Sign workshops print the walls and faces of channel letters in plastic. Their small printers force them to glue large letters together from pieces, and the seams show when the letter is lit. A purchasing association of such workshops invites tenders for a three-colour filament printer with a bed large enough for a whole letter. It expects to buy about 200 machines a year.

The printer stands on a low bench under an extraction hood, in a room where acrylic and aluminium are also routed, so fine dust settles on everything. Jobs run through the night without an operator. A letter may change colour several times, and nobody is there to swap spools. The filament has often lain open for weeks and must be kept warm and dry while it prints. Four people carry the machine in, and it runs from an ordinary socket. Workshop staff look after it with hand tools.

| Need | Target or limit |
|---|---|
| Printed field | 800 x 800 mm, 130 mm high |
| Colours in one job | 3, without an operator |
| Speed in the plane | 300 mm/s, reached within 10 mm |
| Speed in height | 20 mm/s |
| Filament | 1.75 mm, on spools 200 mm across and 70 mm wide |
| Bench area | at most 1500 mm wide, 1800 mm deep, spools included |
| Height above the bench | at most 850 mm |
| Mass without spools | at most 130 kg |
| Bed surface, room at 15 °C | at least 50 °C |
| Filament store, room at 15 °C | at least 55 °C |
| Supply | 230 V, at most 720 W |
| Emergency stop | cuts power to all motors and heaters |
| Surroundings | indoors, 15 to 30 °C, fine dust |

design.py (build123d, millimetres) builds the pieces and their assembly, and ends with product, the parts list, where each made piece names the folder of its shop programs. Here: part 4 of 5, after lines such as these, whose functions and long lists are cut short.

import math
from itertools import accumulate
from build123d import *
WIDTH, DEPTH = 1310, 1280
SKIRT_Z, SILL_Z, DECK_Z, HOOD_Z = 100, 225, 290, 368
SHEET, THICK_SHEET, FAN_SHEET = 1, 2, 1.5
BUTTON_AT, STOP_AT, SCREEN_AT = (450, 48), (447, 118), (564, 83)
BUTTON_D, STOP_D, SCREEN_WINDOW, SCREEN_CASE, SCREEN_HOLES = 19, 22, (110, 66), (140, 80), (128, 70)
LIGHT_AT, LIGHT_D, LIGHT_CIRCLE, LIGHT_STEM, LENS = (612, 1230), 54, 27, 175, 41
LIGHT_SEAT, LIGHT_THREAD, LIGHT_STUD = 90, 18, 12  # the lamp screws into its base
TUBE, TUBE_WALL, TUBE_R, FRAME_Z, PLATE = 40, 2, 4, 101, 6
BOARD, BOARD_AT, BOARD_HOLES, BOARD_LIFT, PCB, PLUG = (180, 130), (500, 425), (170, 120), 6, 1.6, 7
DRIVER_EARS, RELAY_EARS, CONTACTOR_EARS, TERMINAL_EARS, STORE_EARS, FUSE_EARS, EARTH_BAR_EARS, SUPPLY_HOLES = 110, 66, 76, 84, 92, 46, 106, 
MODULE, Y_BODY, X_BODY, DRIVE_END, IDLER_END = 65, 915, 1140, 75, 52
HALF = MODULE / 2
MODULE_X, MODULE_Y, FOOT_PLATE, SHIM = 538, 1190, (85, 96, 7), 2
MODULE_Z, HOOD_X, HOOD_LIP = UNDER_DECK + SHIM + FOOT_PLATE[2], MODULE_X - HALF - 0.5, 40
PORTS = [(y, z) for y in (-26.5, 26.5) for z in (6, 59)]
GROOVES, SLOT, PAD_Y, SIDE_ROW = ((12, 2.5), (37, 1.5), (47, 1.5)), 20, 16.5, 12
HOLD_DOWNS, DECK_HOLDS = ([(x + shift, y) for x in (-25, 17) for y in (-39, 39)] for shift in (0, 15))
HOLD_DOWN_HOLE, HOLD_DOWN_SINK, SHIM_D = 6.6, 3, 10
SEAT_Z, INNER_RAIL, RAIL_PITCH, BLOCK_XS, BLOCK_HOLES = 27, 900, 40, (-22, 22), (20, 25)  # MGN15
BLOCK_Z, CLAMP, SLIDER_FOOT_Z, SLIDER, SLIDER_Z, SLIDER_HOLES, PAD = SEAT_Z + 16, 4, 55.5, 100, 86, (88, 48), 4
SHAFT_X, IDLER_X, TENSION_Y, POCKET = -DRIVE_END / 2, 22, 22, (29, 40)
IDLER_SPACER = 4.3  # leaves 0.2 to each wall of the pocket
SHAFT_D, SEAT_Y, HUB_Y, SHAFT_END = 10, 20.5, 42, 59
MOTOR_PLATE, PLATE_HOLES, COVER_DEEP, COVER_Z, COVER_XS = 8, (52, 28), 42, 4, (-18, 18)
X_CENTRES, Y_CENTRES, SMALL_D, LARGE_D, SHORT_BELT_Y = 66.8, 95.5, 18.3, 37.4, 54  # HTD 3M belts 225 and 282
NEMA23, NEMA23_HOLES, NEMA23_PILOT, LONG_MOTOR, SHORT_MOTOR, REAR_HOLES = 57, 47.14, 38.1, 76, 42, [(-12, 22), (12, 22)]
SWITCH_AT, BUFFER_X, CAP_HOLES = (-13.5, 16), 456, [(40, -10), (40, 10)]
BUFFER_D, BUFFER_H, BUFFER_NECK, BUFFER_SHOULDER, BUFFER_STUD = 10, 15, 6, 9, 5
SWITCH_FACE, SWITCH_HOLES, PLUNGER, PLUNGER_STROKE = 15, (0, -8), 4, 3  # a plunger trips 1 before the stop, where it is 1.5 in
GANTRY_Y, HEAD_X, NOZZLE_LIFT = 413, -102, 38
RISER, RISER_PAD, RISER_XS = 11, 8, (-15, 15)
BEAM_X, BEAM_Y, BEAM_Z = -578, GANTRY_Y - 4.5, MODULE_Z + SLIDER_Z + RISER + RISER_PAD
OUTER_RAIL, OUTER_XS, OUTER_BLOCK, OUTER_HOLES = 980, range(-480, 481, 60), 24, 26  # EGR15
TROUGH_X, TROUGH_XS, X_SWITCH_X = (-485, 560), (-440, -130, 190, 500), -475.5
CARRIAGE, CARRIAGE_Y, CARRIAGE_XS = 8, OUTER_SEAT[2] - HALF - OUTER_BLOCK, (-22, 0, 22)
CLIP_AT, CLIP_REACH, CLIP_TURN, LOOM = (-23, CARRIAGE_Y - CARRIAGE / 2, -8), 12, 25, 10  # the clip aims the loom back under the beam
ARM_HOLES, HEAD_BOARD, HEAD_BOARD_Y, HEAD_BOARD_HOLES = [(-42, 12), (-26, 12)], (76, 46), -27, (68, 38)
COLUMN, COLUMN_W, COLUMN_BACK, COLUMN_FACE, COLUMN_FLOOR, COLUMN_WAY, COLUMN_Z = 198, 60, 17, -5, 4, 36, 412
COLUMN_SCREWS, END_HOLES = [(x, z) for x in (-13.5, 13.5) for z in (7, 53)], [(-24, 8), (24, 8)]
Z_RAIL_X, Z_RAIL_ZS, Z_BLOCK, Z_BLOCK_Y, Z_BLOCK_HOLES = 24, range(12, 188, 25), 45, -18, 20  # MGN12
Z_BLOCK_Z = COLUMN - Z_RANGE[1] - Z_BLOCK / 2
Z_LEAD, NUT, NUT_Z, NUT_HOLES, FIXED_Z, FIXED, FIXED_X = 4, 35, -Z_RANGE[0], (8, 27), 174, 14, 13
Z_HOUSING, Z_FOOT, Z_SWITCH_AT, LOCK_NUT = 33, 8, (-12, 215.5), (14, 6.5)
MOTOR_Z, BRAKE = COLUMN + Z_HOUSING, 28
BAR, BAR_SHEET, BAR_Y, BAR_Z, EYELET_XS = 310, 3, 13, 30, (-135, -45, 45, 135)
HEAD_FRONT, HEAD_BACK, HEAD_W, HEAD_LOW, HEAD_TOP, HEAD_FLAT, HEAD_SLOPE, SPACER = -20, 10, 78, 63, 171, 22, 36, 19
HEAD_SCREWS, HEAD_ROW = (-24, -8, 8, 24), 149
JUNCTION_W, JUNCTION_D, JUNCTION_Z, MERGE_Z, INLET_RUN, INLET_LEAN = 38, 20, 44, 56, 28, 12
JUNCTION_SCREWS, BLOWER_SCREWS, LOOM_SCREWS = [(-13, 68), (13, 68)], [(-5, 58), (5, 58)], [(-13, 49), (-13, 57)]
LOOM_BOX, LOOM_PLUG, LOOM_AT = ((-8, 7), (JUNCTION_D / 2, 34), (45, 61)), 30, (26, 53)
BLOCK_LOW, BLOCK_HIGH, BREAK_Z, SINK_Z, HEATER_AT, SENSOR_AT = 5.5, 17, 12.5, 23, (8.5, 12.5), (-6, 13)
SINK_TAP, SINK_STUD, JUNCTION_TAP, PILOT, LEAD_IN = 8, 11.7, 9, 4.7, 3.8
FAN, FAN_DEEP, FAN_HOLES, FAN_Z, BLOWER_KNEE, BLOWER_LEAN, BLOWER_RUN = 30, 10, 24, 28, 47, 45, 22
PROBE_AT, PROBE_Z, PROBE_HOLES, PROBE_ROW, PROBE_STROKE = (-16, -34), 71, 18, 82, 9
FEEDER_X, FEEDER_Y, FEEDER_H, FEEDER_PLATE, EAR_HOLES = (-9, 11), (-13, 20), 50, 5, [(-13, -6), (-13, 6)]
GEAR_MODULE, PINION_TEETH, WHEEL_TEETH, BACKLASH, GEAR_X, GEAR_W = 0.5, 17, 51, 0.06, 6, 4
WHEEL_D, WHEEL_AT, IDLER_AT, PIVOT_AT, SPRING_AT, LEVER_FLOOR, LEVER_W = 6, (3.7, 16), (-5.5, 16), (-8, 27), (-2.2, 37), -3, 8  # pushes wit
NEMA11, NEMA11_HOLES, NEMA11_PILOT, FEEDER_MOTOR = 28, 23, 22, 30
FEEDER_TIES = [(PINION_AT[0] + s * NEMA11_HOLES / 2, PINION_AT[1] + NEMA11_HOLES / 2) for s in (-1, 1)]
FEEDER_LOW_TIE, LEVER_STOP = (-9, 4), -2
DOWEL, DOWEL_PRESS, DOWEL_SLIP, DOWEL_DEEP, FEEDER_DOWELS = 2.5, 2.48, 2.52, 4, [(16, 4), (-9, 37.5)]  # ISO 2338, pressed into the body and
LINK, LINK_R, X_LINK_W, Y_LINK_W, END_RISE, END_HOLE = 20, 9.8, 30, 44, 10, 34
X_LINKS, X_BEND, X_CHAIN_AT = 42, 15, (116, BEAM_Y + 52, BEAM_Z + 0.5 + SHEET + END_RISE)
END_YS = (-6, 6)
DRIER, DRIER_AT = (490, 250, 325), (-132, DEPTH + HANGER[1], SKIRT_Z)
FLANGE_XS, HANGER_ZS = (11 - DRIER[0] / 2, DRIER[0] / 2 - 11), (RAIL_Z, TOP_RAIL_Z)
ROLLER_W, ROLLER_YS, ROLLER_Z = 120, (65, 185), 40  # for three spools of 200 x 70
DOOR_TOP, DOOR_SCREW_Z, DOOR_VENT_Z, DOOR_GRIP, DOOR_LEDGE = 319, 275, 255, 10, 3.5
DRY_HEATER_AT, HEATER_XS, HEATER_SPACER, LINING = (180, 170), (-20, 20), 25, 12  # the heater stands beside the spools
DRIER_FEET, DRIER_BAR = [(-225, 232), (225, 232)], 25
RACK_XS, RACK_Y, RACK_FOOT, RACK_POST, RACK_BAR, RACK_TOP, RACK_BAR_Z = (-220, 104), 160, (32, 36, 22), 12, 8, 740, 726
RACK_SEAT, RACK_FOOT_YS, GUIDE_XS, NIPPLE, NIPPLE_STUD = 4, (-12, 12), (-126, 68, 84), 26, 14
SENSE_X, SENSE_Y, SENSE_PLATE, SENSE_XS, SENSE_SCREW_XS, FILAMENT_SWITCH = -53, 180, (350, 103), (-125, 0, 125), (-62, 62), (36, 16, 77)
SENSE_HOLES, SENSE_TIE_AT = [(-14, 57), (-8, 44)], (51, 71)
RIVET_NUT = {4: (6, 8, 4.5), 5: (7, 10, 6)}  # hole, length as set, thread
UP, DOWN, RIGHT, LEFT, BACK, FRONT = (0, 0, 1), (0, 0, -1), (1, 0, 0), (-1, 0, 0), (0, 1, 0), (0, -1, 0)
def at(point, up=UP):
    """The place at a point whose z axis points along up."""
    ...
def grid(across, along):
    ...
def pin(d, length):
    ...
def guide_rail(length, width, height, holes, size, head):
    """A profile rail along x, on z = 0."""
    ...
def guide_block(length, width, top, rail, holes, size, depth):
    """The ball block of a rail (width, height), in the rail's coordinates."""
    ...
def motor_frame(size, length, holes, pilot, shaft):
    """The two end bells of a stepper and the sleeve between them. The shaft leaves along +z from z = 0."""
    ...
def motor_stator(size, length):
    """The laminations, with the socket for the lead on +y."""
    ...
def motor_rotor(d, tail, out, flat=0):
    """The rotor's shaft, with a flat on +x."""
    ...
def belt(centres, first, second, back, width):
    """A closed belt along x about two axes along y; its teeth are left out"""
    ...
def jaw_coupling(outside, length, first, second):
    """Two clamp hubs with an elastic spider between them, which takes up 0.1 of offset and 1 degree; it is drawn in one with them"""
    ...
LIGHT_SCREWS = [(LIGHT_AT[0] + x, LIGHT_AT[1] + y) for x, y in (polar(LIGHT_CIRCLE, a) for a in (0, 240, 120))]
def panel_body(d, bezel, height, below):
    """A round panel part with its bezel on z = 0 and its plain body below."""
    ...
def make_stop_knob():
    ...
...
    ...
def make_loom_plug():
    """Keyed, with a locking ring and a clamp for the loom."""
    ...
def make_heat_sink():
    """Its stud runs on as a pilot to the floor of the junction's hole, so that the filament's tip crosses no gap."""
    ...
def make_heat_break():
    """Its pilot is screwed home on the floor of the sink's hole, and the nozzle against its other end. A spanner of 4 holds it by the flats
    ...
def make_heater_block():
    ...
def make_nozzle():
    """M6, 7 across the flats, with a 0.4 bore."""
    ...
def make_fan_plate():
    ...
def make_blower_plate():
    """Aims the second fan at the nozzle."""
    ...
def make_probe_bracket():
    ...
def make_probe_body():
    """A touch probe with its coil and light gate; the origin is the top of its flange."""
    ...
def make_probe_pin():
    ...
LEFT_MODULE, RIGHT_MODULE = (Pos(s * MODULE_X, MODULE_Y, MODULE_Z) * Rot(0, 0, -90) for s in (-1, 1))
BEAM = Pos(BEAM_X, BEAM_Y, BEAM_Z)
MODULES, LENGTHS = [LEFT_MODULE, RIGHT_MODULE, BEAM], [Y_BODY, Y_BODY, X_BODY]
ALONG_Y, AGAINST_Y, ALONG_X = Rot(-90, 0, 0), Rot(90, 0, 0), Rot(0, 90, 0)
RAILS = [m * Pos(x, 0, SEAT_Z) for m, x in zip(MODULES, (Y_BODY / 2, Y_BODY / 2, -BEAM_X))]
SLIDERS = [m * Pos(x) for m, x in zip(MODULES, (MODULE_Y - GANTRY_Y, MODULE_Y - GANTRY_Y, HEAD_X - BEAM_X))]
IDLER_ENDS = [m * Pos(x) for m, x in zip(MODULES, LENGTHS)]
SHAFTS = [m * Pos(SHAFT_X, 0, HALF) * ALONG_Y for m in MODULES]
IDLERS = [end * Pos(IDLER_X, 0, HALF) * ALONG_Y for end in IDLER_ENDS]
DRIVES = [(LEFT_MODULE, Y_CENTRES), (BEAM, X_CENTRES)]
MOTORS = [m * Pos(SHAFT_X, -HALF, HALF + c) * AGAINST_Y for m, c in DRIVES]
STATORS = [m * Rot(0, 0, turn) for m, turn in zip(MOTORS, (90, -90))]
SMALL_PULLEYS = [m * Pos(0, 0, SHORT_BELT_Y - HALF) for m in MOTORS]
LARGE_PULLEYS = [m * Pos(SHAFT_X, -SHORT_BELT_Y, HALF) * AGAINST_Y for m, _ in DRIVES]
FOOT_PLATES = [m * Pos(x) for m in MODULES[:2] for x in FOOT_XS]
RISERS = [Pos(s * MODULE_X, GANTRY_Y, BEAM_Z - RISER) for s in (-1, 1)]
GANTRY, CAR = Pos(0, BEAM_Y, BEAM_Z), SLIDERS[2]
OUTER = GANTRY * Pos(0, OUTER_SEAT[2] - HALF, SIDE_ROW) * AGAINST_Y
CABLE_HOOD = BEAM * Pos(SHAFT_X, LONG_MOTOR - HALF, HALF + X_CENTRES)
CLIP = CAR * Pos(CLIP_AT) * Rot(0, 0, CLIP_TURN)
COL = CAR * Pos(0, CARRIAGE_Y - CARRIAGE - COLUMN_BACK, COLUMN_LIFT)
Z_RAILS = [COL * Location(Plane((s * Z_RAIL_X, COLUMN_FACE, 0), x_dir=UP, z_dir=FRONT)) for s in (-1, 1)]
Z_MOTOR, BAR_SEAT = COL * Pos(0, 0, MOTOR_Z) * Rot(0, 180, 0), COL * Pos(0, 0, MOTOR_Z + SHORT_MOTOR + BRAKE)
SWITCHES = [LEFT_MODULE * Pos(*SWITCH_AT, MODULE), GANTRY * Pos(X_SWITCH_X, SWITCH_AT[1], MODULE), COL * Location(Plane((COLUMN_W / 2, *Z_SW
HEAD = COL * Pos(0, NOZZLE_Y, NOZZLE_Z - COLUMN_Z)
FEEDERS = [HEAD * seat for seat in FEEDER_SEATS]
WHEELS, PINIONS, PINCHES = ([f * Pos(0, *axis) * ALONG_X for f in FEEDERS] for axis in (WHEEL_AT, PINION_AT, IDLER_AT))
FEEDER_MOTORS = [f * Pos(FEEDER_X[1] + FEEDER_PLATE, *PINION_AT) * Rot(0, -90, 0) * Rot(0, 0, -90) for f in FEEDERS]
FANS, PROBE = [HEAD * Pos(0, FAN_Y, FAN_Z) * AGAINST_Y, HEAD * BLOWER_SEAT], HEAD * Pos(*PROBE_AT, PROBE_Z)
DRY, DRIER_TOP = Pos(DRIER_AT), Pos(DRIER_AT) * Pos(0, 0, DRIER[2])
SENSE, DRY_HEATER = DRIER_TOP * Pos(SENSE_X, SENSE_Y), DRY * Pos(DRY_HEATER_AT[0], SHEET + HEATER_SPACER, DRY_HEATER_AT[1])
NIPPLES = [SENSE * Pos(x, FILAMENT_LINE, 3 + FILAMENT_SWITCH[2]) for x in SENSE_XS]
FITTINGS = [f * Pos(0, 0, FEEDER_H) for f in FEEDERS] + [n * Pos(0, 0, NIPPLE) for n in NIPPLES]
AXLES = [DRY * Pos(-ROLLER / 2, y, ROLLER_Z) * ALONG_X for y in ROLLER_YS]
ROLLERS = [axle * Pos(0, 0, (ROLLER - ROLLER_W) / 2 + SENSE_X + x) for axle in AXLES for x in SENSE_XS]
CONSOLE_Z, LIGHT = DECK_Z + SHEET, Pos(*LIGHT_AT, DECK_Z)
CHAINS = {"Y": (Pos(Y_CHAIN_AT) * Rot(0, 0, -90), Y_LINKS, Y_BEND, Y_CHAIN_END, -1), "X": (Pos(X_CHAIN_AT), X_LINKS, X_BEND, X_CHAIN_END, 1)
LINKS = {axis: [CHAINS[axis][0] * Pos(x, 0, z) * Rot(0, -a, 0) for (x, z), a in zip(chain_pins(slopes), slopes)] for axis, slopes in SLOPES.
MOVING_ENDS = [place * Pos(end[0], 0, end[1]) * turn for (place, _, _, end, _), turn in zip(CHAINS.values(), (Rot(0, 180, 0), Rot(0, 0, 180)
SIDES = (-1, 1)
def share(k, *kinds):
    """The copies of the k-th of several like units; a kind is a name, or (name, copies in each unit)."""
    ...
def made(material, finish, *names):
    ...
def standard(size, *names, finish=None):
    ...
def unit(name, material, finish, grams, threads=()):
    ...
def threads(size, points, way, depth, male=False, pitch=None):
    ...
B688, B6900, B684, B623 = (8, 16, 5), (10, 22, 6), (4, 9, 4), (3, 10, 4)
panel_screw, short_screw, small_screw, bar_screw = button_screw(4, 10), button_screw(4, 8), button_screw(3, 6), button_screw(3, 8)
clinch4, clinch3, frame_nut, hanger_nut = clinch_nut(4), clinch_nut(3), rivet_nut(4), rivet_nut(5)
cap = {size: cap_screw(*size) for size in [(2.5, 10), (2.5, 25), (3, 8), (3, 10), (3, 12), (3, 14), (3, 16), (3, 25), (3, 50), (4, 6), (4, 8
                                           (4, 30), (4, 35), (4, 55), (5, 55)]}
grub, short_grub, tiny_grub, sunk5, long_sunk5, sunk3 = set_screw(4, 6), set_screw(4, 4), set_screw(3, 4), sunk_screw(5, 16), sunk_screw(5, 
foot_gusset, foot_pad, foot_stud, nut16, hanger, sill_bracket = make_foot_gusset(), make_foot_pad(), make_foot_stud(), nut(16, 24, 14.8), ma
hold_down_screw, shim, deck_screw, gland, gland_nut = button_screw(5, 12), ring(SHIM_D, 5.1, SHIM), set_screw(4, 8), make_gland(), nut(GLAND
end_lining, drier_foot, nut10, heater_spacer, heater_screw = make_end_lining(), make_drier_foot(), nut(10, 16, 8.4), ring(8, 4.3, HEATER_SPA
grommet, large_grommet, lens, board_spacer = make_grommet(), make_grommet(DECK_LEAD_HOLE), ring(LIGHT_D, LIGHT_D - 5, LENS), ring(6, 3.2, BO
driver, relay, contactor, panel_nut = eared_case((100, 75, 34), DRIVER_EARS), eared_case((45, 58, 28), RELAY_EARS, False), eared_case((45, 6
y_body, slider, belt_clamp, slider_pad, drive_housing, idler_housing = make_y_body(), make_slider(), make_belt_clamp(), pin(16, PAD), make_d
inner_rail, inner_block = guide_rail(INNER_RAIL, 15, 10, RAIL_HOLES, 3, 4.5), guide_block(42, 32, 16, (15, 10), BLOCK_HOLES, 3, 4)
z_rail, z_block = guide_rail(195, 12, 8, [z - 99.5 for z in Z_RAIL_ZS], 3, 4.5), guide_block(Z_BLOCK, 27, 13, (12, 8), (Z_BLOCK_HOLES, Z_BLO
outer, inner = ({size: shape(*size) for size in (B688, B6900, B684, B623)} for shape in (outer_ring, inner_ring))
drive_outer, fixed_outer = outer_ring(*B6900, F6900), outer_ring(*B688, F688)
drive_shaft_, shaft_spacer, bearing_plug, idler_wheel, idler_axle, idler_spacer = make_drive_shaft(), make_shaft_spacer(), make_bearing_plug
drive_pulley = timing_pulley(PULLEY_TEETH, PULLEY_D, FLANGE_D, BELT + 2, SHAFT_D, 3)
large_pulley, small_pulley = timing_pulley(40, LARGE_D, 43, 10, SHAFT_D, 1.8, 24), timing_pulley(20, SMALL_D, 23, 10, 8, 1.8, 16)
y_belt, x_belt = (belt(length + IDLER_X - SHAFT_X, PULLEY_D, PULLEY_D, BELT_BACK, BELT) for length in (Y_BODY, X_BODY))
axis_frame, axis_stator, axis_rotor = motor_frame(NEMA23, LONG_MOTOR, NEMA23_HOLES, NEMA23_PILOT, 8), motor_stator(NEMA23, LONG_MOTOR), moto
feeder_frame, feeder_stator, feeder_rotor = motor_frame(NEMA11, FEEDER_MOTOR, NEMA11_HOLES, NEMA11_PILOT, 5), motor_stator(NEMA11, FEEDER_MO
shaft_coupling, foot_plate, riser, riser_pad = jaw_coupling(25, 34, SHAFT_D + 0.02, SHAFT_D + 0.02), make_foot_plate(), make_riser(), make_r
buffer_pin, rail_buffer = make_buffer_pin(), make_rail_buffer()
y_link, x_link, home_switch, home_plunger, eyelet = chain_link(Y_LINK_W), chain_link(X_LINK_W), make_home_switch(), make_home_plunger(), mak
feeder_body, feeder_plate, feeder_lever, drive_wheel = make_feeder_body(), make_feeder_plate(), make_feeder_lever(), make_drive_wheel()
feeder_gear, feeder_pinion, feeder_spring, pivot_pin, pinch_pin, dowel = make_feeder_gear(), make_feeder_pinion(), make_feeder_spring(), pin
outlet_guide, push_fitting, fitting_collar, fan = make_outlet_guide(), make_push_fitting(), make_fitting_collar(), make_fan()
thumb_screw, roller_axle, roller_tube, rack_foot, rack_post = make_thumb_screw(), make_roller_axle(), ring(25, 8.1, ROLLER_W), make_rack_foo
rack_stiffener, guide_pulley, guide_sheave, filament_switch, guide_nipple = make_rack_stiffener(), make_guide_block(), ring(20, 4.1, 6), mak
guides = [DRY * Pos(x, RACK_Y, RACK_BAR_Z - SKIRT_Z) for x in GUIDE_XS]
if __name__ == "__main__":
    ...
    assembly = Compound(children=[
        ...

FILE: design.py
        Pos(*STOP_AT, CONSOLE_Z) * panel_body(STOP_D, 33, 7, 45),  # Stop body-1
        Pos(*STOP_AT, CONSOLE_Z) * make_stop_knob(),  # Stop knob-1
        Pos(*STOP_AT, DECK_Z - 3) * panel_nut,  # Stop body nut-1
        LIGHT * make_light_base(),  # Light base-1
        LIGHT * make_light_body(),  # Light body-1
        LIGHT * Pos(0, 0, LIGHT_STEM) * lens,  # Green lens-1
        LIGHT * Pos(0, 0, LIGHT_STEM + LENS) * lens,  # Amber lens-1
        LIGHT * Pos(0, 0, LIGHT_STEM + 2 * LENS) * lens,  # Red lens-1
        LIGHT * Pos(0, 0, LIGHT_STEM + 3 * LENS) * make_light_cap(),  # Light cap-1
        *[Pos(x, y, DECK_Z + 5) * cap[4, 16] for x, y in LIGHT_SCREWS],  # Light screw

        *[m * y_body for m in MODULES[:2]],  # Y body
        BEAM * make_beam_body(),  # Beam body-1
        *[r * inner_rail for r in RAILS],  # Inner rail
        *[r * Pos(x, 0, 5.5) * cap[3, 10] for r in RAILS for x in RAIL_SCREWS],  # Rail screw
        *[s * Pos(x, 0, SEAT_Z) * inner_block for s in SLIDERS for x in BLOCK_XS],  # Inner block
        *[s * Pos(x, 0, BLOCK_Z) * belt_clamp for s in SLIDERS for x in BLOCK_XS],  # Belt clamp
        *[s * slider for s in SLIDERS],  # Slider
        *[s * Pos(x, y, SLIDER_FOOT_Z) * cap[3, 16] for s in SLIDERS for x, y in BLOCK_SCREWS],  # Block screw
        *[s * at((k * SLIDER / 2, 0, MODULE), (k, 0, 0)) * slider_pad for s in SLIDERS for k in SIDES],  # Slider pad
        *[m * drive_housing for m in MODULES],  # Drive housing
        *[m * at((-47, y, z), LEFT) * cap[4, 55] for m in MODULES for y, z in PORTS],  # Drive end screw
        *[s * at((0, 0, k * SEAT_Y), (0, 0, k)) * drive_outer for s in SHAFTS for k in SIDES],  # Drive bearing outer
        *[s * Pos(0, 0, z) * inner[B6900] for s in SHAFTS for z in (-SEAT_Y - 6, SEAT_Y)],  # Drive bearing inner
        SHAFTS[0] * make_through_shaft(),  # Through shaft-1
        *[s * drive_shaft_ for s in SHAFTS[1:]],  # Drive shaft
        *[s * Pos(0, 0, HALF - 3) * bearing_plug for s in SHAFTS[1:]],  # Bearing plug
        *[s * Pos(0, 0, -HUB_Y) * shaft_spacer for s in SHAFTS],  # Shaft spacer
        *[s * drive_pulley for s in SHAFTS],  # Drive pulley
        *[s * at((SHAFT_D / 2 + 5.5, 0, 0), RIGHT) * grub for s in SHAFTS],  # Pulley set screw
        *[end * idler_housing for end in IDLER_ENDS],  # Idler housing
        *[end * at((IDLER_END - 5, y, z), RIGHT) * cap[4, 55] for end in IDLER_ENDS for y, z in PORTS],  # Idler end screw
        *[end * at((IDLER_END - 5, s * TENSION_Y, HALF), RIGHT) * cap[4, 30] for end in IDLER_ENDS for s in SIDES],  # Tension screw
        *[i * idler_wheel for i in IDLERS],  # Idler wheel
        *[i * idler_axle for i in IDLERS],  # Idler axle
        *[i * Pos(0, 0, z) * outer[B688] for i in IDLERS for z in (-10, 5)],  # Idler bearing outer
        *[i * Pos(0, 0, z) * inner[B688] for i in IDLERS for z in (-10, 5)],  # Idler bearing inner
        *[i * Pos(0, 0, z) * idler_spacer for i in IDLERS for z in (-10 - IDLER_SPACER, 10)],  # Idler spacer
        *[m * Pos(SHAFT_X, 0, HALF) * y_belt for m in MODULES[:2]],  # Y belt
        BEAM * Pos(SHAFT_X, 0, HALF) * x_belt,  # X belt-1
        *[f * foot_plate for f in FOOT_PLATES],  # Foot plate
        *[f * at((0, s * PAD_Y, -FOOT_PLATE[2]), DOWN) * sunk5 for f in FOOT_PLATES for s in SIDES],  # Foot plate screw
        *[f * Pos(x, y, -FOOT_PLATE[2] - SHIM) * shim for f in FOOT_PLATES for x, y in HOLD_DOWNS],  # Shim pack
        *[f * Pos(x, y, -HOLD_DOWN_SINK) * hold_down_screw for f in FOOT_PLATES for x, y in HOLD_DOWNS],  # Hold down screw
        *[f * Pos(x, y) * deck_screw for f in FOOT_PLATES for x, y in DECK_HOLDS],  # Deck screw
        Pos(0, MODULE_Y - SHAFT_X, MODULE_Z + HALF) * make_cross_shaft(),  # Cross shaft-1
        *[s * at((0, 0, k * HUB_Y), (0, 0, k)) * shaft_coupling for s, k in zip(SHAFTS, (1, -1))],  # Shaft coupling

        LEFT_MODULE * make_y_motor_plate(),  # Y motor plate-1
        BEAM * make_x_motor_plate(),  # X motor plate-1
        *[m * at((x, -HALF - MOTOR_PLATE, z), FRONT) * cap[4, 16] for m, _ in DRIVES for x, z in PLATE_SCREWS],  # Plate screw
        *[m * axis_frame for m in MOTORS],  # Axis motor frame
        *[s * axis_stator for s in STATORS],  # Axis motor stator
        *[m * axis_rotor for m in MOTORS],  # Axis motor rotor
        *[m * at((x, y, -5), DOWN) * cap[4, 12] for m in MOTORS for x, y in grid(NEMA23_HOLES, NEMA23_HOLES)],  # Motor screw
        *[p * small_pulley for p in SMALL_PULLEYS],  # Small pulley
        *[p * at((7.5, 0, -9), RIGHT) * short_grub for p in SMALL_PULLEYS],  # Small set screw
        *[p * large_pulley for p in LARGE_PULLEYS],  # Large pulley
        *[p * at((SHAFT_D / 2 + 5.5, 0, -9), RIGHT) * grub for p in LARGE_PULLEYS],  # Large set screw
        LEFT_MODULE * Pos(SHAFT_X, -SHORT_BELT_Y, HALF) * Rot(0, -90, 0) * belt(Y_CENTRES, LARGE_D, SMALL_D, 1.2, 9),  # Y short belt-1
        BEAM * Pos(SHAFT_X, -SHORT_BELT_Y, HALF) * Rot(0, -90, 0) * belt(X_CENTRES, LARGE_D, SMALL_D, 1.2, 9),  # X short belt-1
        LEFT_MODULE * make_y_belt_cover(),  # Y belt cover-1
        BEAM * make_x_belt_cover(),  # X belt cover-1
        *[m * Pos(SHAFT_X + x, -HALF - MOTOR_PLATE / 2, cover_top(c)) * small_screw for m, c in DRIVES for x in COVER_XS],  # Cover screw
        *[m * at((-DRIVE_END, -HALF - MOTOR_PLATE / 2, HALF), LEFT) * small_screw for m, _ in DRIVES],  # Cover end screw
        *[s * home_switch for s in SWITCHES],  # Home switch
        *[s * home_plunger for s in SWITCHES],  # Home plunger
        *[s * Pos(x, 0, 7) * cap[3, 12] for s in SWITCHES for x in SWITCH_HOLES],  # Switch screw

        *[r * Pos(0, 0, -RISER_PAD) * riser_pad for r in RISERS],  # Riser pad
        *[r * riser for r in RISERS],  # Riser
        *[r * at((x, y, 0), DOWN) * long_sunk5 for r in RISERS for x, y in RISER_SCREWS],  # Beam screw
        *[r * Pos(y, x, RISER) * cap[4, 25] for r in RISERS for x, y in grid(*SLIDER_HOLES) if x < 0],  # Front riser screw
        *[r * Pos(y, x, RISER - 5) * cap[4, 20] for r in RISERS for x, y in grid(*SLIDER_HOLES) if x > 0],  # Rear riser screw
        IDLER_ENDS[2] * make_beam_cap(),  # Beam cap-1
        *[IDLER_ENDS[2] * at((x, y, -SHEET), DOWN) * small_screw for x, y in CAP_HOLES],  # Beam cap screw
        *[GANTRY * Pos(s * BUFFER_X, 0, SEAT_Z) * buffer_pin for s in SIDES],  # Buffer pin
        *[GANTRY * Pos(s * BUFFER_X, 0, SEAT_Z + BUFFER_SHOULDER) * rail_buffer for s in SIDES],  # Rail buffer
        OUTER * guide_rail(OUTER_RAIL, 15, 12.5, OUTER_XS, 4, 5.3),  # Outer rail-1
        *[OUTER * Pos(x, 0, 7.2) * cap[4, 16] for x in OUTER_XS],  # Outer rail screw
        GANTRY * make_chain_trough(),  # Chain trough-1
        *[GANTRY * at((x, HALF + SHEET, SIDE_ROW), BACK) * short_screw for x in TROUGH_XS],  # Trough screw
        *[at((X_CHAIN_AT[0] - END_HOLE, X_CHAIN_AT[1] + y, BEAM_Z + 0.5), DOWN) * clinch4 for y in END_YS],  # Trough nut
        CABLE_HOOD * make_cable_hood(),  # Cable hood-1
        *[CABLE_HOOD * at((x, SHEET, z), BACK) * small_screw for x, z in REAR_HOLES],  # Cable hood screw
        *[place * y_link for place in LINKS["Y"]],  # Y chain link
        *[place * x_link for place in LINKS["X"]],  # X chain link
        CHAINS["Y"][0] * chain_end(Y_LINK_W, False),  # Y fixed chain end-1
        CHAINS["X"][0] * chain_end(X_LINK_W, False),  # X fixed chain end-1
        MOVING_ENDS[0] * chain_end(Y_LINK_W, True),  # Y moving chain end-1
        MOVING_ENDS[1] * chain_end(X_LINK_W, True),  # X moving chain end-1
        *[chain[0] * Pos(-END_HOLE, y, 2 - END_RISE) * short_screw for chain in CHAINS.values() for y in END_YS],  # Fixed end screw
        *[place * Pos(END_HOLE, y, 2 - END_RISE) * short_screw for place in MOVING_ENDS for y in END_YS],  # Moving end screw

        OUTER * Pos(HEAD_X) * guide_block(57, 34, OUTER_BLOCK, (15, 12.5), (OUTER_HOLES, OUTER_HOLES), 4, 6),  # Outer block-1
        CAR * make_carriage_top(),  # Carriage top-1
        CAR * make_carriage_front(),  # Carriage front-1
        *[CAR * Pos(x, y, SLIDER_Z + CARRIAGE - 4.5) * cap[4, 12] for x, y in grid(*SLIDER_HOLES)],  # Carriage screw
        *[CAR * Pos(x, CARRIAGE_Y - CARRIAGE / 2, SLIDER_Z + CARRIAGE) * cap[4, 16] for x in CARRIAGE_XS],  # Carriage edge screw
        *[OUTER * Pos(HEAD_X + x, y, OUTER_BLOCK + 3.5) * cap[4, 8] for x, y in grid(OUTER_HOLES, OUTER_HOLES)],  # Outer block screw
        CLIP * make_loom_clip(),  # Loom clip-1
        CAR * Pos(CLIP_AT) * at((0, 0, -1), DOWN) * short_screw,  # Loom clip screw-1
        CAR * make_chain_arm(),  # Chain arm-1
        *[CAR * Pos(x, y, SLIDER_Z + CARRIAGE + THICK_SHEET) * short_screw for x, y in ARM_HOLES],  # Arm screw
        *[MOVING_ENDS[1] * at((END_HOLE, y, -END_RISE - THICK_SHEET), DOWN) * clinch4 for y in END_YS],  # Arm nut
        CAR * Pos(0, HEAD_BOARD_Y, SLIDER_Z + CARRIAGE + BOARD_LIFT) * make_head_board(),  # Head board-1

        *[CAR * Pos(x, y, SLIDER_Z + CARRIAGE) * board_spacer for x, y in HEAD_BOARD_POSTS],  # Head board spacer
        *[CAR * Pos(x, y, SLIDER_Z + CARRIAGE + BOARD_LIFT + PCB) * cap[3, 12] for x, y in HEAD_BOARD_POSTS],  # Head board screw
        COL * make_column(),  # Column-1
        *[COL * at((x, COLUMN_BACK - COLUMN_FLOOR, z), FRONT) * sunk3 for x, z in COLUMN_SCREWS],  # Column screw
        *[r * Pos(99.5) * z_rail for r in Z_RAILS],  # Z rail
        *[r * Pos(z, 0, 3.5) * cap[3, 8] for r in Z_RAILS for z in Z_RAIL_ZS],  # Z rail screw
        COL * make_column_foot(),  # Column foot-1
        *[COL * at((x, y, 4.5 - Z_FOOT), DOWN) * cap[4, 12] for x, y in END_HOLES],  # Column foot screw
        COL * Pos(0, 0, FIXED_Z) * make_bearing_block(),  # Bearing block-1
        *[COL * at((s * FIXED_X, COLUMN_BACK, FIXED_Z + FIXED / 2), BACK) * cap[4, 12] for s in SIDES],  # Bearing block screw
        *[COL * at((0, 0, FIXED_Z + z), way) * fixed_outer for z, way in ((5, DOWN), (FIXED - 5, UP))],  # Screw bearing outer
        *[COL * Pos(0, 0, FIXED_Z + z) * inner[B688] for z in (0, FIXED - 5)],  # Screw bearing inner
        COL * make_ball_screw(),  # Ball screw-1
        COL * Pos(0, 0, FIXED_Z + FIXED) * make_screw_spacer(),  # Screw spacer-1
        COL * Pos(0, 0, FIXED_Z + FIXED + 2) * make_lock_nut(),  # Lock nut-1
        COL * Pos(0, 0, COLUMN) * jaw_coupling(20, 25, 6, 6.35),  # Z coupling-1
        COL * Pos(0, 0, COLUMN) * make_motor_housing(),  # Motor housing-1
        *[COL * Pos(x, y, MOTOR_Z - 6) * cap[4, 35] for x, y in END_HOLES],  # Housing screw
        Z_MOTOR * motor_frame(NEMA23, SHORT_MOTOR, NEMA23_HOLES, NEMA23_PILOT, 6.35),  # Z motor frame-1
        Z_MOTOR * motor_stator(NEMA23, SHORT_MOTOR),  # Z motor stator-1
        Z_MOTOR * motor_rotor(6.35, SHORT_MOTOR + 11, 20),  # Z motor rotor-1
        *[COL * Pos(x, y, MOTOR_Z + 5) * cap[4, 12] for x, y in grid(NEMA23_HOLES, NEMA23_HOLES)],  # Z motor screw
        BAR_SEAT * Pos(0, 0, -BRAKE) * make_z_brake(),  # Z brake-1
        BAR_SEAT * make_guide_bar(),  # Guide bar-1
        *[BAR_SEAT * Pos(x, y, BAR_SHEET) * bar_screw for x, y in REAR_HOLES],  # Guide bar screw
        *[BAR_SEAT * at((x, BAR_Y, BAR_Z), FRONT) * eyelet for x in EYELET_XS],  # Eyelet

        *[r * Pos(Z_BLOCK_Z) * z_block for r in Z_RAILS],  # Z block
        COL * Pos(0, 0, NUT_Z) * make_ball_nut(),  # Ball nut-1
        COL * make_slide_plate(),  # Slide plate-1
        *[COL * at((x, Z_BLOCK_Y - 5, z), FRONT) * cap[3, 8] for x, z in SLIDE_SCREWS],  # Slide screw
        *[COL * at((0, Z_BLOCK_Y - 3.5, NUT_Z + z), FRONT) * cap[4, 10] for z in NUT_HOLES],  # Ball nut screw
        HEAD * Pos(0, HEAD_BACK) * make_head_spacer(),  # Head spacer-1
        HEAD * make_head_plate(),  # Head plate-1
        *[HEAD * at((x, HEAD_FRONT + 4, HEAD_ROW), FRONT) * cap[3, 50] for x in HEAD_SCREWS],  # Head screw
        HEAD * make_junction(),  # Junction-1
        *[HEAD * at((x, JUNCTION_D / 2 - 1, z), BACK) * cap[3, 25] for x, z in JUNCTION_SCREWS],  # Junction screw
        HEAD * make_loom_socket(),  # Loom socket-1
        HEAD * at((LOOM_BOX[0][1], *LOOM_AT), RIGHT) * make_loom_plug(),  # Loom plug-1
        *[HEAD * at((x, JUNCTION_D / 2 + 3, z), BACK) * cap[3, 8] for x, z in LOOM_SCREWS],  # Loom socket screw
        HEAD * make_heat_sink(),  # Heat sink-1
        HEAD * make_heat_break(),  # Heat break-1
        HEAD * make_heater_block(),  # Heater block-1
        HEAD * make_nozzle(),  # Nozzle-1
        HEAD * at((-8, *HEATER_AT), RIGHT) * pin(6, 16),  # Cartridge heater-1
        HEAD * at((-7, *SENSOR_AT), RIGHT) * pin(3, 15),  # Thermistor-1
        *[HEAD * at((3, y, z - d / 2 - 4), DOWN) * tiny_grub for (y, z), d in ((HEATER_AT, 6), (SENSOR_AT, 3))],  # Block set screw
        HEAD * make_fan_plate(),  # Fan plate-1
        HEAD * make_blower_plate(),  # Blower plate-1
        *[HEAD * at((JUNCTION_W / 2 + FAN_SHEET, y, z), RIGHT) * small_screw for y, z in BLOWER_SCREWS],  # Blower plate screw
        *[f * fan for f in FANS],  # Fan
        *[f * Pos(x, y, FAN_DEEP) * cap[3, 14] for f in FANS for x, y in FAN_SCREWS],  # Fan screw
        *[f * at((x, y, -FAN_SHEET), DOWN) * clinch3 for f in FANS for x, y in FAN_SCREWS],  # Fan nut
        HEAD * make_probe_bracket(),  # Probe bracket-1
        *[HEAD * at((PROBE_AT[0] + s * PROBE_HOLES / 2, HEAD_FRONT - SHEET, PROBE_ROW), FRONT) * small_screw for s in SIDES],  # Probe bracket screw
        PROBE * make_probe_body(),  # Probe body-1
        PROBE * make_probe_pin(),  # Probe pin-1
        *[PROBE * Pos(s * PROBE_HOLES / 2, 0, SHEET) * small_screw for s in SIDES],  # Probe screw

        *[f * feeder_body for f in FEEDERS],  # Feeder body
        *[f * feeder_plate for f in FEEDERS],  # Feeder plate
        *[f * at((FEEDER_X[1] - DOWEL_DEEP, y, z), RIGHT) * dowel for f in FEEDERS for y, z in FEEDER_DOWELS],  # Feeder dowel
        *[f * outlet_guide for f in FEEDERS],  # Outlet guide
        *[f * feeder_lever for f in FEEDERS],  # Feeder lever
        *[f * at((0, *SPRING_AT), FRONT) * feeder_spring for f in FEEDERS],  # Feeder spring
        *[f * at((FEEDER_X[0], *PIVOT_AT), RIGHT) * pivot_pin for f in FEEDERS],  # Pivot pin
        *[p * Pos(0, 0, -LEVER_W / 2) * pinch_pin for p in PINCHES],  # Pinch pin
        *[p * Pos(0, 0, -2) * outer[B623] for p in PINCHES],  # Pinch bearing outer
        *[p * Pos(0, 0, -2) * inner[B623] for p in PINCHES],  # Pinch bearing inner
        *[w * drive_wheel for w in WHEELS],  # Drive wheel
        *[w * Pos(0, 0, GEAR_X) * feeder_gear for w in WHEELS],  # Feeder gear
        *[w * Pos(0, 0, z) * outer[B684] for w in WHEELS for z in (-8, FEEDER_X[1])],  # Feeder bearing outer
        *[w * Pos(0, 0, z) * inner[B684] for w in WHEELS for z in (-8, FEEDER_X[1])],  # Feeder bearing inner
        *[p * Pos(0, 0, GEAR_X) * feeder_pinion for p in PINIONS],  # Feeder pinion
        *[m * feeder_frame for m in FEEDER_MOTORS],  # Feeder motor frame
        *[m * feeder_stator for m in FEEDER_MOTORS],  # Feeder motor stator
        *[m * feeder_rotor for m in FEEDER_MOTORS],  # Feeder motor rotor
        *[f * at((FEEDER_X[0] + 3.5, y, z), LEFT) * cap[2.5, 25] for f in FEEDERS for y, z in FEEDER_TIES],  # Feeder tie
        *[f * at((FEEDER_X[1] + FEEDER_PLATE, *FEEDER_LOW_TIE), RIGHT) * cap[2.5, 10] for f in FEEDERS],  # Feeder plate screw
        *[f * Pos(x, y, 4) * cap[3, 10] for f in FEEDERS for x, y in EAR_HOLES],  # Ear screw
        *[f * push_fitting for f in FITTINGS],  # Push fitting
        *[f * fitting_collar for f in FITTINGS[:3]],  # Fitting collar
        *[f * fitting_collar for f in FITTINGS[3:]],  # Nipple collar

        *[Pos(DRIER_AT[0] + x, DEPTH) * hanger for x in FLANGE_XS],  # Hanger
        *[at((DRIER_AT[0] + x, DRIER_AT[1] + 2 * SHEET, z), BACK) * cap[5, 55] for x in FLANGE_XS for z in HANGER_ZS],  # Hanger screw
        DRY * make_drier_shell(),  # Drier shell-1
        DRY * make_drier_left_end(),  # Drier left end-1
        DRY * make_drier_right_end(),  # Drier right end-1
        *[DRIER_TOP * Pos(x, 0, -SHEET) * rack_stiffener for x in RACK_XS],  # Rack stiffener
        DRY * make_drier_foot_bar(),  # Drier foot bar-1
        *[DRY * Pos(x, y, -PLATE - 8.4) * nut10 for x, y in DRIER_FEET],  # Drier weld nut
        *[DRY * Pos(x, y, -PLATE - 2 * 8.4) * nut10 for x, y in DRIER_FEET],  # Drier foot nut
        *[DRY * Pos(x, y, -SKIRT_Z) * drier_foot for x, y in DRIER_FEET],  # Drier foot
        DRY * make_floor_lining(),  # Floor lining-1
        DRY * make_wall_lining(),  # Wall lining-1
        DRY * make_left_roof_lining(),  # Left roof lining-1
        DRY * make_right_roof_lining(),  # Right roof lining-1
        *[DRY * Pos(s * (ROLLER - LINING) / 2) * end_lining for s in SIDES],  # End lining
        *[DRY * at((x, DRIER[1] - SHEET, DOOR_SCREW_Z), FRONT) * clinch4 for x in FLANGE_XS],  # Door nut
        DRY * Pos(0, DRIER[1]) * make_drier_door(),  # Drier door-1
        DRY * Pos(0, DRIER[1]) * make_door_lining(),  # Door lining-1
        *[DRY * at((x, DRIER[1] + SHEET, DOOR_SCREW_Z), BACK) * thumb_screw for x in FLANGE_XS],  # Thumb screw
        *[axle * roller_axle for axle in AXLES],  # Roller axle
        *[r * roller_tube for r in ROLLERS],  # Roller tube
        *[DRY * at((s * DRIER[0] / 2, y, ROLLER_Z), (s, 0, 0)) * short_screw for s in SIDES for y in ROLLER_YS],  # Roller screw
        DRY_HEATER * make_drier_heater(),  # Drier heater-1
        *[DRY_HEATER * at((x, 0, 0), FRONT) * heater_spacer for x in HEATER_XS],  # Heater spacer
        *[DRY * at(hole, FRONT) * heater_screw for hole in HEATER_SCREWS],  # Drier heater screw
        *[DRIER_TOP * Pos(x, RACK_Y) * rack_foot for x in RACK_XS],  # Rack foot
        *[DRIER_TOP * at((x, y, -SHEET - PLATE), DOWN) * cap[4, 12] for x, y in RACK_FOOT_SCREWS],  # Rack foot screw
        *[DRIER_TOP * Pos(x, RACK_Y, RACK_SEAT) * rack_post for x in RACK_XS],  # Rack post
        *[DRIER_TOP * at((x, RACK_Y - RACK_POST / 2 - 6, 16), FRONT) * grub for x in RACK_XS],  # Post set screw
        DRY * Pos(sum(RACK_XS) / 2, RACK_Y, RACK_BAR_Z - SKIRT_Z) * ALONG_X * make_rack_bar(),  # Rack bar-1
        *[DRY * Pos(x, RACK_Y, RACK_BAR_Z + RACK_BAR / 2 + 6 - SKIRT_Z) * grub for x in RACK_XS],  # Bar set screw
        *[g * guide_pulley for g in guides],  # Hanging guide
        *[g * Pos(-3, 0, -38) * ALONG_X * guide_sheave for g in guides],  # Guide sheave
        SENSE * make_switch_plate(),  # Switch plate-1
        *[DRIER_TOP * Pos(x, y, SHEET) * short_screw for x, y in SENSE_FOOT_SCREWS],  # Switch plate screw
        *[DRIER_TOP * at((x, y, -SHEET), DOWN) * clinch4 for x, y in SENSE_FOOT_SCREWS],  # Shell nut
        *[SENSE * Pos(x) * filament_switch for x in SENSE_XS],  # Filament switch
        *[SENSE * at((x + u, 0, z), FRONT) * small_screw for x in SENSE_XS for u, z in SENSE_HOLES],  # Filament switch screw
        SENSE * at((SENSE_TIE_AT[0], 0, SENSE_TIE_AT[1]), FRONT) * small_screw,  # Tie screw-1
        SENSE * at((SENSE_TIE_AT[0], SHEET, SENSE_TIE_AT[1]), BACK) * clinch3,  # Tie nut-1
        *[n * guide_nipple for n in NIPPLES],  # Guide nipple
    ])

    GREY, BLACK, STEEL, ALLOY = "#3f444d paint", "black plastic", "steel C45", "aluminium 6061-T6"
    motor23, motor23_short, motor11 = "stepper motor NEMA 23 x 76, 1.9 N m, 3 A", "stepper motor NEMA 23 x 42, 0.55 N m, 1 A, with power-off brake 24 V 5 W 0.25 N m on the same plug", "stepper motor NEMA 11 x 30, 0.06 N m, 0.67 A"
    light, screen, probe, foot, roller = "stack light 24 V 3 W, three lenses", "touch screen 3.5 inch 5 V 1 W with card slot", "touch probe 5 V with solenoid pin", "levelling foot M16 x 100, pad 105", "spool axle with three ball bearing rollers 25 x 120"
    start, stop, usb, fitting, guide = "push button 19 mm 24 V 2 A", "emergency stop switch 22 mm, latching, 24 V 6 A", "USB panel socket 22 mm", "push fitting M6 for 4 mm tube", "swivel pulley block 20"
    limit, loom = "sealed plunger micro switch 24 V 1 A, overtravel 2.5", "junction box with 12 pole M12 socket and plug, 30 V 1.5 A a pole"
    end_stop = "stop pin 10 x 15 with M4 stud and bonded TPU ring"
    block_holes = lambda holes, top, size, depth: threads(size, [(x, y, top) for x, y in grid(*holes)], DOWN, depth)
    pulley_hole = lambda z, bore, outside: threads(4, [(outside / 2, 0, z)], LEFT, (outside - bore) / 2)
    panel_thread = lambda d: threads(d, [(0, 0, 0)], DOWN, 12, True, 1)
    rear_holes = lambda length, depth, z=0: threads(3, [(x, y, z - length) for x, y in REAR_HOLES], UP, depth)
    pieces = {
        **made("mild steel S235", GREY, "Corner post", "Left rail", "Right rail", "Front rail", "Rear rail", "Top rail", "Cross member", "Pedestal", "Module pad", "Hood stub", "Foot lug", "Foot gusset",
               "Rack stiffener", "Sill bracket", "Drier foot bar"),
        **made("structural steel S355", GREY, "Guide bar"), **made(ALLOY, GREY, "Hanger"),
        **made("steel DC01", GREY, "Left deck", "Right deck", "Sill", "Console", "Hood", "Front panel", "Side panel", "Rear panel", "Y belt cover", "X belt cover", "Beam cap", "Chain trough",
               "Drier shell", "Drier left end", "Drier right end", "Drier door", "Switch plate"),
        **made("steel DC01", "black paint", "Cable hood", "Chain arm", "Fan plate", "Blower plate", "Probe bracket"),
        **made("aluminium 5052-H32", "aluminium", "Tray", "Spreader", "Bottom cover", "Hatch"),
        **made("aluminium 6063-T6", "aluminium", "Bearer", "Y body", "Beam body", "Slider"),
        **made(ALLOY, "aluminium", "Belt clamp", "Drive housing", "Idler housing", "Bearing plug", "Shaft spacer", "Idler wheel", "Idler spacer", "Foot plate", "Y motor plate", "X motor plate",
               "Riser pad", "Riser", "Carriage top", "Carriage front", "Column foot", "Bearing block", "Screw spacer", "Motor housing", "Slide plate", "Head spacer", "Feeder lever",
               "Rack foot", "Guide nipple", "Column"),
        **made(ALLOY, "#33373f anodised aluminium", "Head plate"),
        **made(ALLOY, "#1b1b1f anodised aluminium", "Glass stop", "Junction", "Heat sink", "Heater block", "Feeder body", "Feeder plate"),
        **made(STEEL, "blackened steel", "Through shaft", "Drive shaft", "Idler axle", "Cross shaft"), **made(STEEL, "steel", "Drive wheel"),
        **made("stainless steel 303", "stainless steel", "Heat break", "Rack post", "Rack bar"),
        **made("brass C360", "brass", "Feeder gear", "Feeder pinion", "Outlet guide"),
        **made("stainless steel 304", "stainless steel", "Feeder spring"), **made("spring steel", "blackened steel", "Bed spring"),
        **made("foam", "black rubber", "Floor lining", "Wall lining", "Left roof lining", "Right roof lining", "End lining", "Door lining"),
        **made("FR4", "green plastic", "Controller board"),
        **made("FR4", "#8a1424 plastic", "Head board"),
        # The screws of modules, carriage and head go in with medium thread locker, but none goes on the hot end.
        # Screws that clamp only a sheet stretch too little to stay tight, and are bought with a locking patch (DIN 267-28); not those at an earth lug, or into plastic.
        # The front and side panels are masked under their screws' heads, and so are earthed through the frame's rivet nuts.
        **standard("ISO7380 M4x10 with thread lock patch", "Front screw", "Side screw", "Rear screw", "Bottom screw", "Hood screw", "Tray screw", "Sill top screw", finish="blackened steel"),
        **standard("ISO7380 M4x8 with thread lock patch", "Hatch screw", "Sill screw", "Trough screw", "Fixed end screw", "Moving end screw", "Arm screw", "Roller screw", "Loom clip screw",
                   "Switch plate screw", finish="blackened steel"),
        **standard("ISO7380 M4x8", "Earth screw", finish="blackened steel"),
        **standard("ISO7380 M4x35", "Drier heater screw"), **standard("ISO7380 M5x30", "Levelling screw"), **standard("ISO7380 M5x12", "Hold down screw", finish="blackened steel"),
        **standard("ISO7380 M3x8", "Guide bar screw", finish="blackened steel"),
        **standard("ISO7380 M3x6 with thread lock patch", "Console screw", "Cover screw", "Cover end screw", "Cable hood screw", "Beam cap screw", "Blower plate screw", "Probe bracket screw",
                   "Tie screw", finish="blackened steel"),
        **standard("ISO7380 M3x6", "Screen screw", "Probe screw", "Filament switch screw", finish="blackened steel"),
        **{name: {"bought": f"ISO4762 M{size}", "finish": "blackened steel"} for size, names in {
            "2.5x10": ["Feeder plate screw"], "2.5x25": ["Feeder tie"], "3x8": ["Unit screw", "Inlet screw", "Z rail screw", "Slide screw", "Loom socket screw"],
            "3x10": ["Stop screw", "Rail screw", "Ear screw"], "3x12": ["Board screw", "Switch screw", "Head board screw"], "3x14": ["Fan screw"], "3x16": ["Block screw"], "3x25": ["Junction screw"],
            "3x50": ["Head screw"], "4x6 with thread lock patch": ["Supply screw"], "4x8": ["Outer block screw"], "4x10": ["Ball nut screw"],
            "4x12": ["Motor screw", "Carriage screw", "Column foot screw", "Bearing block screw", "Z motor screw", "Rack foot screw"], "4x16": ["Light screw", "Plate screw", "Outer rail screw", "Carriage edge screw"],
            "4x20": ["Rear riser screw"], "4x25": ["Front riser screw"], "4x35": ["Housing screw"], "4x55": ["Drive end screw", "Idler end screw"], "5x55": ["Hanger screw"]}.items() for name in names},
        **standard("ISO4762 M4x30", "Tension screw", finish="stainless steel"),
        **standard("ISO10642 M5x16", "Foot plate screw"), **standard("ISO10642 M5x20", "Beam screw"), **standard("ISO10642 M3x10", "Column screw"),
        **standard("ISO4026 M4x6", "Pulley set screw", "Large set screw", "Post set screw", "Bar set screw"),
        **standard("ISO4026 M4x4", "Small set screw"), **standard("ISO4026 M4x8", "Deck screw", finish="blackened steel"), **standard("ISO4026 M3x4", "Block set screw"),
        **standard("CLINCH M4", "Flange nut", "Tab nut", "Deck nut", "Sill nut", "Sill end nut", "Hatch nut", "Trough nut", "Arm nut", "Door nut", "Shell nut"),
        **standard("CLINCH M3", "Console nut", "Stop nut", "Inlet nut", "Tray nut", "Fan nut", "Tie nut"), **standard("STUD M4x10", "Earth stud"),
        **standard("ISO4032 M4", "Earth nut"), **standard("ISO4032 M16", "Foot nut"), **standard("ISO4032 M10", "Drier foot nut"), **standard("GLAND M12", "Gland"), **standard("ISO4035 M12x1.5", "Gland nut"),
        **standard("ISO2338 3x16", "Pivot pin"), **standard("ISO2338 3x8", "Pinch pin"), **standard("ISO2338 2.5x8", "Feeder dowel"),
        **standard("BEARING 684", "Feeder bearing outer", "Feeder bearing inner"),
        **standard("BEARING 688", "Idler bearing outer", "Idler bearing inner"), **standard("BEARING 623", "Pinch bearing outer", "Pinch bearing inner"),
        **{f"{name} bearing {half}": unit(f"flanged ball bearing {size}", "bearing steel 100Cr6", "steel", grams * part)
           for name, size, grams in (("Drive", "F6900 2Z", 11), ("Screw", "F688 2Z", 4.5)) for half, part in (("outer", 0.7), ("inner", 0.3))},
        **{name: unit(f"rivet nut M{d} with small sunk head", "mild steel S235", "zinc steel", grams, threads(d, [(0, 0, -RIVET_NUT[d][1])], UP, RIVET_NUT[d][2]))
           for name, d, grams in (("Frame nut", 4, 0.9), ("Hanger nut", 5, 1.4), ("Bed nut", 5, 1.4))},
        "Lock nut": unit("bearing lock nut M8 x 1, 14 square, with set screw", STEEL, "blackened steel", 7, threads(8, [(0, 0, 0)], UP, LOCK_NUT[1], pitch=1)),
        "Weld nut": unit("weld nut DIN 929 M16, unplated", "mild steel S235", GREY, 30, threads(16, [(0, 0, 0)], UP, 14.8)),
        "Foot pad": unit(foot, "PA6-GF30", BLACK, 130), "Foot stud": unit(foot, "mild steel S235", "zinc steel", 210, threads(16, [(0, 0, 67)], UP, 65, True)),
        "Drier weld nut": unit("weld nut DIN 929 M10, unplated", "mild steel S235", GREY, 10, threads(10, [(0, 0, 0)], UP, 8.4)),
        "Drier foot": unit("levelling foot M10 x 80, pad 40", "mild steel S235", "zinc steel", 110, threads(10, [(0, 0, 22)], UP, 80, True)),
        "Shim pack": unit("shim rings DIN 988 5 x 10, stacked to suit, 2 nominal", "mild steel S235", "steel", 0.9),
        "Grommet": unit("grommet 14", "rubber", "black rubber", 1), "Large grommet": unit("grommet 32", "rubber", "black rubber", 2),
        "Heater mat": unit("silicone heating mat 230 V 133 W with thermistor and thermal fuse, self-adhesive", "silicone", "#b5482a rubber", 260),
        "Edge mat": unit("silicone heating mat 230 V 45 W with thermal fuse, self-adhesive", "silicone", "#b5482a rubber", 70),
        **{name: unit("glass fibre insulation mat 25, self-adhesive", "felt", "white", grams) for name, grams in (("Insulation", 250), ("Edge insulation", 75))},
        "Glass": unit("tempered glass 830 x 990 x 5", "glass", "#a3b8a6 plastic", 10270),
        **{name: unit("nylon spacer 6 x 3.2 x 6", "PA6", "white plastic", 0.2) for name in ("Board spacer", "Head board spacer")},
        "Stepper driver": unit("stepper driver 20 to 50 V 4.2 A", "aluminium 6063-T6", BLACK, 230), "Heater relay": unit("solid state relay 250 V 10 A with terminal cover", "PBT-GF30 V0", BLACK, 100),
        "Contactor": unit("contactor 4 pole 20 A, coil 24 V, with mirror contact", "PBT-GF30 V0", "light grey plastic", 260), "Terminal block": unit("terminal block 6 way 250 V 15 A with cover", "PA6 V0", BLACK, 50),
        "Power loss module": unit("mains loss detector with capacitor store 24 V", "ABS V0", BLACK, 120),
        "Fuse holder": unit("blade fuse holder 32 V with fuse 4 A", "PA6 V0", BLACK, 15), "Earth bar": unit("earth bar 12 way", "brass C360", "brass", 70),
        "Power supply": unit("power supply 110 or 230 V to 24 V 200 W, enclosed, with terminal cover", "aluminium 5052-H32", "aluminium", 620, threads(4, [(x, y, 0) for x, y in grid(*SUPPLY_HOLES)], UP, 6)),
        "Earth lug": unit("ring terminal M4 for the earth wire", "copper", "tin", 0.4), "Toothed washer": unit("toothed lock washer DIN 6798 A 4.3", "spring steel", "zinc steel", 0.1),
        "Mains inlet": unit("mains inlet C14 250 V 10 A with switch, fuse T5A and filter", "PA6 V0", BLACK, 90),
        "USB socket": unit(usb, "PA6", BLACK, 15, panel_thread(STOP_D)), "Card socket": unit("microSD panel socket 22 mm with extension lead", "PA6", BLACK, 12, panel_thread(STOP_D)),
        **{name: unit("panel nut M22 x 1", "PA6", BLACK, 2, threads(STOP_D, [(0, 0, 0)], UP, 3, pitch=1)) for name in ("USB nut", "Card nut", "Stop body nut")},
        "Screen case": unit(screen, "ABS", "#7f8b96 plastic", 110, threads(3, [(x, y, 0) for x, y in grid(*SCREEN_HOLES)], DOWN, 7)), "Screen glass": unit(screen, "glass", "#c3cfcb plastic", 12),
        "Start body": unit(start, "aluminium 6061-T6", "#35b8a6 paint", 18, panel_thread(BUTTON_D)), "Start button": unit(start, "PC", "#4fd8c4 plastic", 1),
        "Start nut": unit("panel nut M19 x 1", "brass C360", "nickel", 3, threads(BUTTON_D, [(0, 0, 0)], UP, 3, pitch=1)),
        "Stop body": unit(stop, "zinc", "chrome", 45, panel_thread(STOP_D)), "Stop knob": unit(stop, "PA6", BLACK, 6),
        "Light base": unit("folding base with M18 x 1 socket", "ABS", "white plastic", 80, threads(LIGHT_THREAD, [(0, 0, LIGHT_SEAT)], DOWN, LIGHT_STUD + 2, pitch=1)),
        "Light body": unit(light, "ABS", "white plastic", 120, threads(LIGHT_THREAD, [(0, 0, LIGHT_SEAT)], DOWN, LIGHT_STUD, True, 1)), "Light cap": unit(light, "ABS", "white plastic", 12), "Green lens": unit(light, "PC", "#22b04c plastic", 30),
        "Amber lens": unit(light, "PC", "#ffb400 plastic", 30), "Red lens": unit(light, "PC", "#e4101c plastic", 30),
        "Inner rail": unit("linear guide MGN15", "bearing steel 100Cr6", "steel", 950), "Inner block": unit("linear guide MGN15", "bearing steel 100Cr6", "steel", 59, block_holes(BLOCK_HOLES, 16, 3, 4)),
        "Outer rail": unit("linear guide EGR15", "bearing steel 100Cr6", "#85878a paint", 1220),
        "Outer block": unit("linear guide EGR15", "bearing steel 100Cr6", "steel", 150, block_holes((OUTER_HOLES, OUTER_HOLES), OUTER_BLOCK, 4, 6)),
        "Z rail": unit("linear guide MGN12", "bearing steel 100Cr6", "stainless steel", 127),
        "Z block": unit("linear guide MGN12", "bearing steel 100Cr6", "stainless steel", 54, block_holes((Z_BLOCK_HOLES, Z_BLOCK_HOLES), 13, 3, 3.5)),
        "Slider pad": unit("bumper 16 x 4, self-adhesive", "rubber", "grey rubber", 1),
        "Buffer pin": unit(end_stop, STEEL, "blackened steel", 7, threads(4, [(0, 0, 0)], DOWN, BUFFER_STUD, True)), "Rail buffer": unit(end_stop, "TPU", "black rubber", 0.4),
        "Drive pulley": unit("timing pulley HTD 5M, 19 teeth, bore 10", ALLOY, "aluminium", 30, pulley_hole(0, SHAFT_D, 25)),
        "Large pulley": unit("timing pulley HTD 3M, 40 teeth, bore 10", ALLOY, "aluminium", 38, pulley_hole(-9, SHAFT_D, 24)),
        "Small pulley": unit("timing pulley HTD 3M, 20 teeth, bore 8", ALLOY, "aluminium", 9, pulley_hole(-9, 8, 16)),
        # The long belts are cut from the roll, threaded through the finished module, and clamped under the slider with a key from above. They are drawn closed, on the body of their module
        "Y belt": unit("timing belt HTD 5M x 15, steel cord, 2044 long", "TPU", "black rubber", 125), "X belt": unit("timing belt HTD 5M x 15, steel cord, 2494 long", "TPU", "black rubber", 150),
        "Y short belt": unit("timing belt 282-3M-9", "rubber CR", "black rubber", 7), "X short belt": unit("timing belt 225-3M-9", "rubber CR", "black rubber", 6),
        "Shaft coupling": unit("flexible jaw coupling 25 x 34, backlash-free, clamp hubs, bores 10 and 10", ALLOY, "aluminium", 36),
        "Z coupling": unit("flexible jaw coupling 20 x 25, backlash-free, clamp hubs, bores 6 and 6.35", ALLOY, "aluminium", 18),
        "Axis motor frame": unit(motor23, "aluminium A380", "aluminium", 190, rear_holes(LONG_MOTOR, 6)), "Axis motor stator": unit(motor23, "mild steel S235", "black paint", 850),
        "Axis motor rotor": unit(motor23, STEEL, "steel", 40),
        "Z motor frame": unit(motor23_short, "aluminium A380", "aluminium", 100, rear_holes(SHORT_MOTOR, 2)), "Z motor stator": unit(motor23_short, "mild steel S235", "#17171d paint", 360, rear_holes(SHORT_MOTOR, 4, 2)),
        "Z motor rotor": unit(motor23_short, STEEL, "steel", 18),
        "Z brake": unit(motor23_short, "mild steel S235", "black paint", 150, threads(3, [(x, y, BRAKE) for x, y in REAR_HOLES], DOWN, 6)),
        "Feeder motor frame": unit(motor11, "aluminium A380", "aluminium", 25, threads(2.5, [(x, y, 0) for x, y in grid(NEMA11_HOLES, NEMA11_HOLES)], DOWN, NEMA11 / 5)),
        "Feeder motor stator": unit(motor11, "mild steel S235", "#1d1a26 paint", 75), "Feeder motor rotor": unit(motor11, STEEL, "steel", 6),
        "Ball screw": unit("ball screw 1204 with block nut", "bearing steel 100Cr6", "stainless steel", 160, threads(8, [(0, 0, THREAD_END)], DOWN, 8, True, 1)),
        "Ball nut": unit("ball screw 1204 with block nut", "bearing steel 100Cr6", "steel", 120, threads(4, [(0, Z_BLOCK_Y, z) for z in NUT_HOLES], BACK, 10)),
        "Home switch": unit(limit, "PBT-GF30", "light grey plastic", 4), "Home plunger": unit(limit, "acetal (POM)", BLACK, 0.1), "Eyelet": unit("ceramic guide eyelet 6 x 4.2", "ceramic", "white", 1),
        **{f"{axis} {name}": unit(f"drag chain {size}", "PA6-GF30", "#24262b plastic", grams + more)
           for axis, size, grams in (("Y", "15 x 35", 7), ("X", "15 x 20", 6)) for name, more in (("chain link", 0), ("fixed chain end", 2), ("moving chain end", 2))},
        "Nozzle": unit("nozzle M6, bore 0.4", "brass C360", "#2e2a24 paint", 3, threads(6, [(0, 0, 5)], UP, BREAK_Z - 5, True)),
        "Cartridge heater": unit("cartridge heater 24 V 50 W, 6 x 16", "stainless steel 304", "stainless steel", 4), "Thermistor": unit("thermistor cartridge 100k, 3 x 15", "copper", "copper", 1),
        "Loom socket": unit(loom, "PBT-GF30", BLACK, 12), "Loom plug": unit(loom, "PA6", BLACK, 10), "Loom clip": unit("P-clip 10 with rubber liner", "mild steel S235", "zinc steel", 5),
        "Fan": unit("fan 30 x 10, 24 V 1.5 W", "PBT-GF30", BLACK, 8),
        "Probe body": unit(probe, "PC", "white plastic", 12, threads(3, [(s * PROBE_HOLES / 2, 0, 0) for s in SIDES], DOWN, 6)), "Probe pin": unit(probe, "stainless steel 430", "stainless steel", 2),
        "Push fitting": unit(fitting, "brass C360", "nickel", 3, threads(6, [(0, 0, 0)], DOWN, 4.5, True)), "Fitting collar": unit(fitting, "acetal (POM)", "#1f55b0 plastic", 0.4),
        "Nipple collar": unit(fitting, "acetal (POM)", "white plastic", 0.4), "Heater spacer": unit("spacer 8 x 4.3 x 25", ALLOY, "aluminium", 2.4),
        "Thumb screw": unit("captive knurled panel screw M4 x 8", "stainless steel 303", "stainless steel", 9, threads(4, [(0, 0, 0)], DOWN, 8, True)),
        "Roller axle": unit(roller, "mild steel S235", "zinc steel", 190, threads(4, [(0, 0, 0), (0, 0, ROLLER - 10)], UP, 10)), "Roller tube": unit(roller, "aluminium 6063-T6", "aluminium", 45),
        "Drier heater": unit("PTC fan heater 230 V 100 W with thermistor, thermostat and thermal fuse", "PPS-GF40", BLACK, 160, threads(4, [(x, 0, 0) for x in HEATER_XS], BACK, 12)),
        "Hanging guide": unit(guide, "stainless steel 304", "stainless steel", 18), "Guide sheave": unit(guide, "stainless steel 304", "stainless steel", 10),
        "Filament switch": unit("filament break switch 5 V", "ABS", BLACK, 30, threads(3, [(u, SHEET, z) for u, z in SENSE_HOLES], BACK, 8) + threads(6, [(0, FILAMENT_LINE, 3 + FILAMENT_SWITCH[2])], DOWN, NIPPLE_STUD + 1)),
    }

    for name, size, point, way, depth, male in (("Heat sink", 6, (0, 0, SINK_Z), UP, SINK_TAP, False), ("Heat sink", 6, (0, 0, JUNCTION_Z + 1.5), UP, JUNCTION_TAP - 2.5, True), ("Junction", 6, (0, 0, JUNCTION_Z), UP, JUNCTION_TAP, False),
                                                ("Heat break", 6, (0, 0, BREAK_Z), UP, 5, True), ("Heat break", 6, (0, 0, SINK_Z), UP, SINK_TAP - 1.4, True),
                                                ("Heater block", 6, (0, 0, BLOCK_LOW), UP, BLOCK_HIGH - BLOCK_LOW, False), ("Guide nipple", 6, (0, 0, -NIPPLE_STUD), UP, NIPPLE_STUD - 2, True)):
        pieces[name].setdefault("threads", []).extend(threads(size, [point], way, depth, male))

    module_kinds = ("Inner rail", ("Rail screw", len(RAIL_SCREWS)), "Drive housing", ("Drive end screw", 4), ("Drive bearing outer", 2), "Idler housing", ("Idler end screw", 4), ("Tension screw", 2),
                    "Idler axle", ("Idler bearing inner", 2), ("Idler spacer", 2))
    slider_kinds = ("Slider", ("Inner block", 2), ("Belt clamp", 2), ("Block screw", 8), ("Slider pad", 2))
    shaft_kinds = (("Drive bearing inner", 2), "Shaft spacer", "Drive pulley", "Pulley set screw")
    feeder_kinds = ("Feeder body", "Feeder plate", ("Feeder dowel", 2), "Feeder spring", "Pivot pin", ("Feeder bearing outer", 2), "Feeder motor frame", "Feeder motor stator", ("Feeder tie", 2), "Feeder plate screw",
                    ("Ear screw", 2), "Outlet guide", "Push fitting", "Fitting collar")
    THREE = range(3)
    bodies = {
        "frame": ["Corner post-1"],
        "gantry": [*share(0, *slider_kinds), *share(1, *slider_kinds), *share(2, *module_kinds), "Beam body-1", "X belt-1", "Bearing plug-2", "X motor plate-1", "X short belt-1", "X belt cover-1",
                   *share(1, ("Plate screw", 4), "Axis motor frame", "Axis motor stator", ("Motor screw", 4), ("Cover screw", 2), "Cover end screw", "Home switch", ("Switch screw", 2), ("Fixed end screw", 2)),
                   *share(0, ("Riser pad", 2), ("Riser", 2), ("Beam screw", 8), ("Front riser screw", 4), ("Rear riser screw", 4), "Beam cap", ("Beam cap screw", 2), ("Buffer pin", 2), ("Rail buffer", 2), "Outer rail",
                          ("Outer rail screw", len(OUTER_XS)), "Chain trough", ("Trough screw", 4), ("Trough nut", 2), "Cable hood", ("Cable hood screw", 2), "Y moving chain end", ("Moving end screw", 2), "X fixed chain end", "X chain link")],
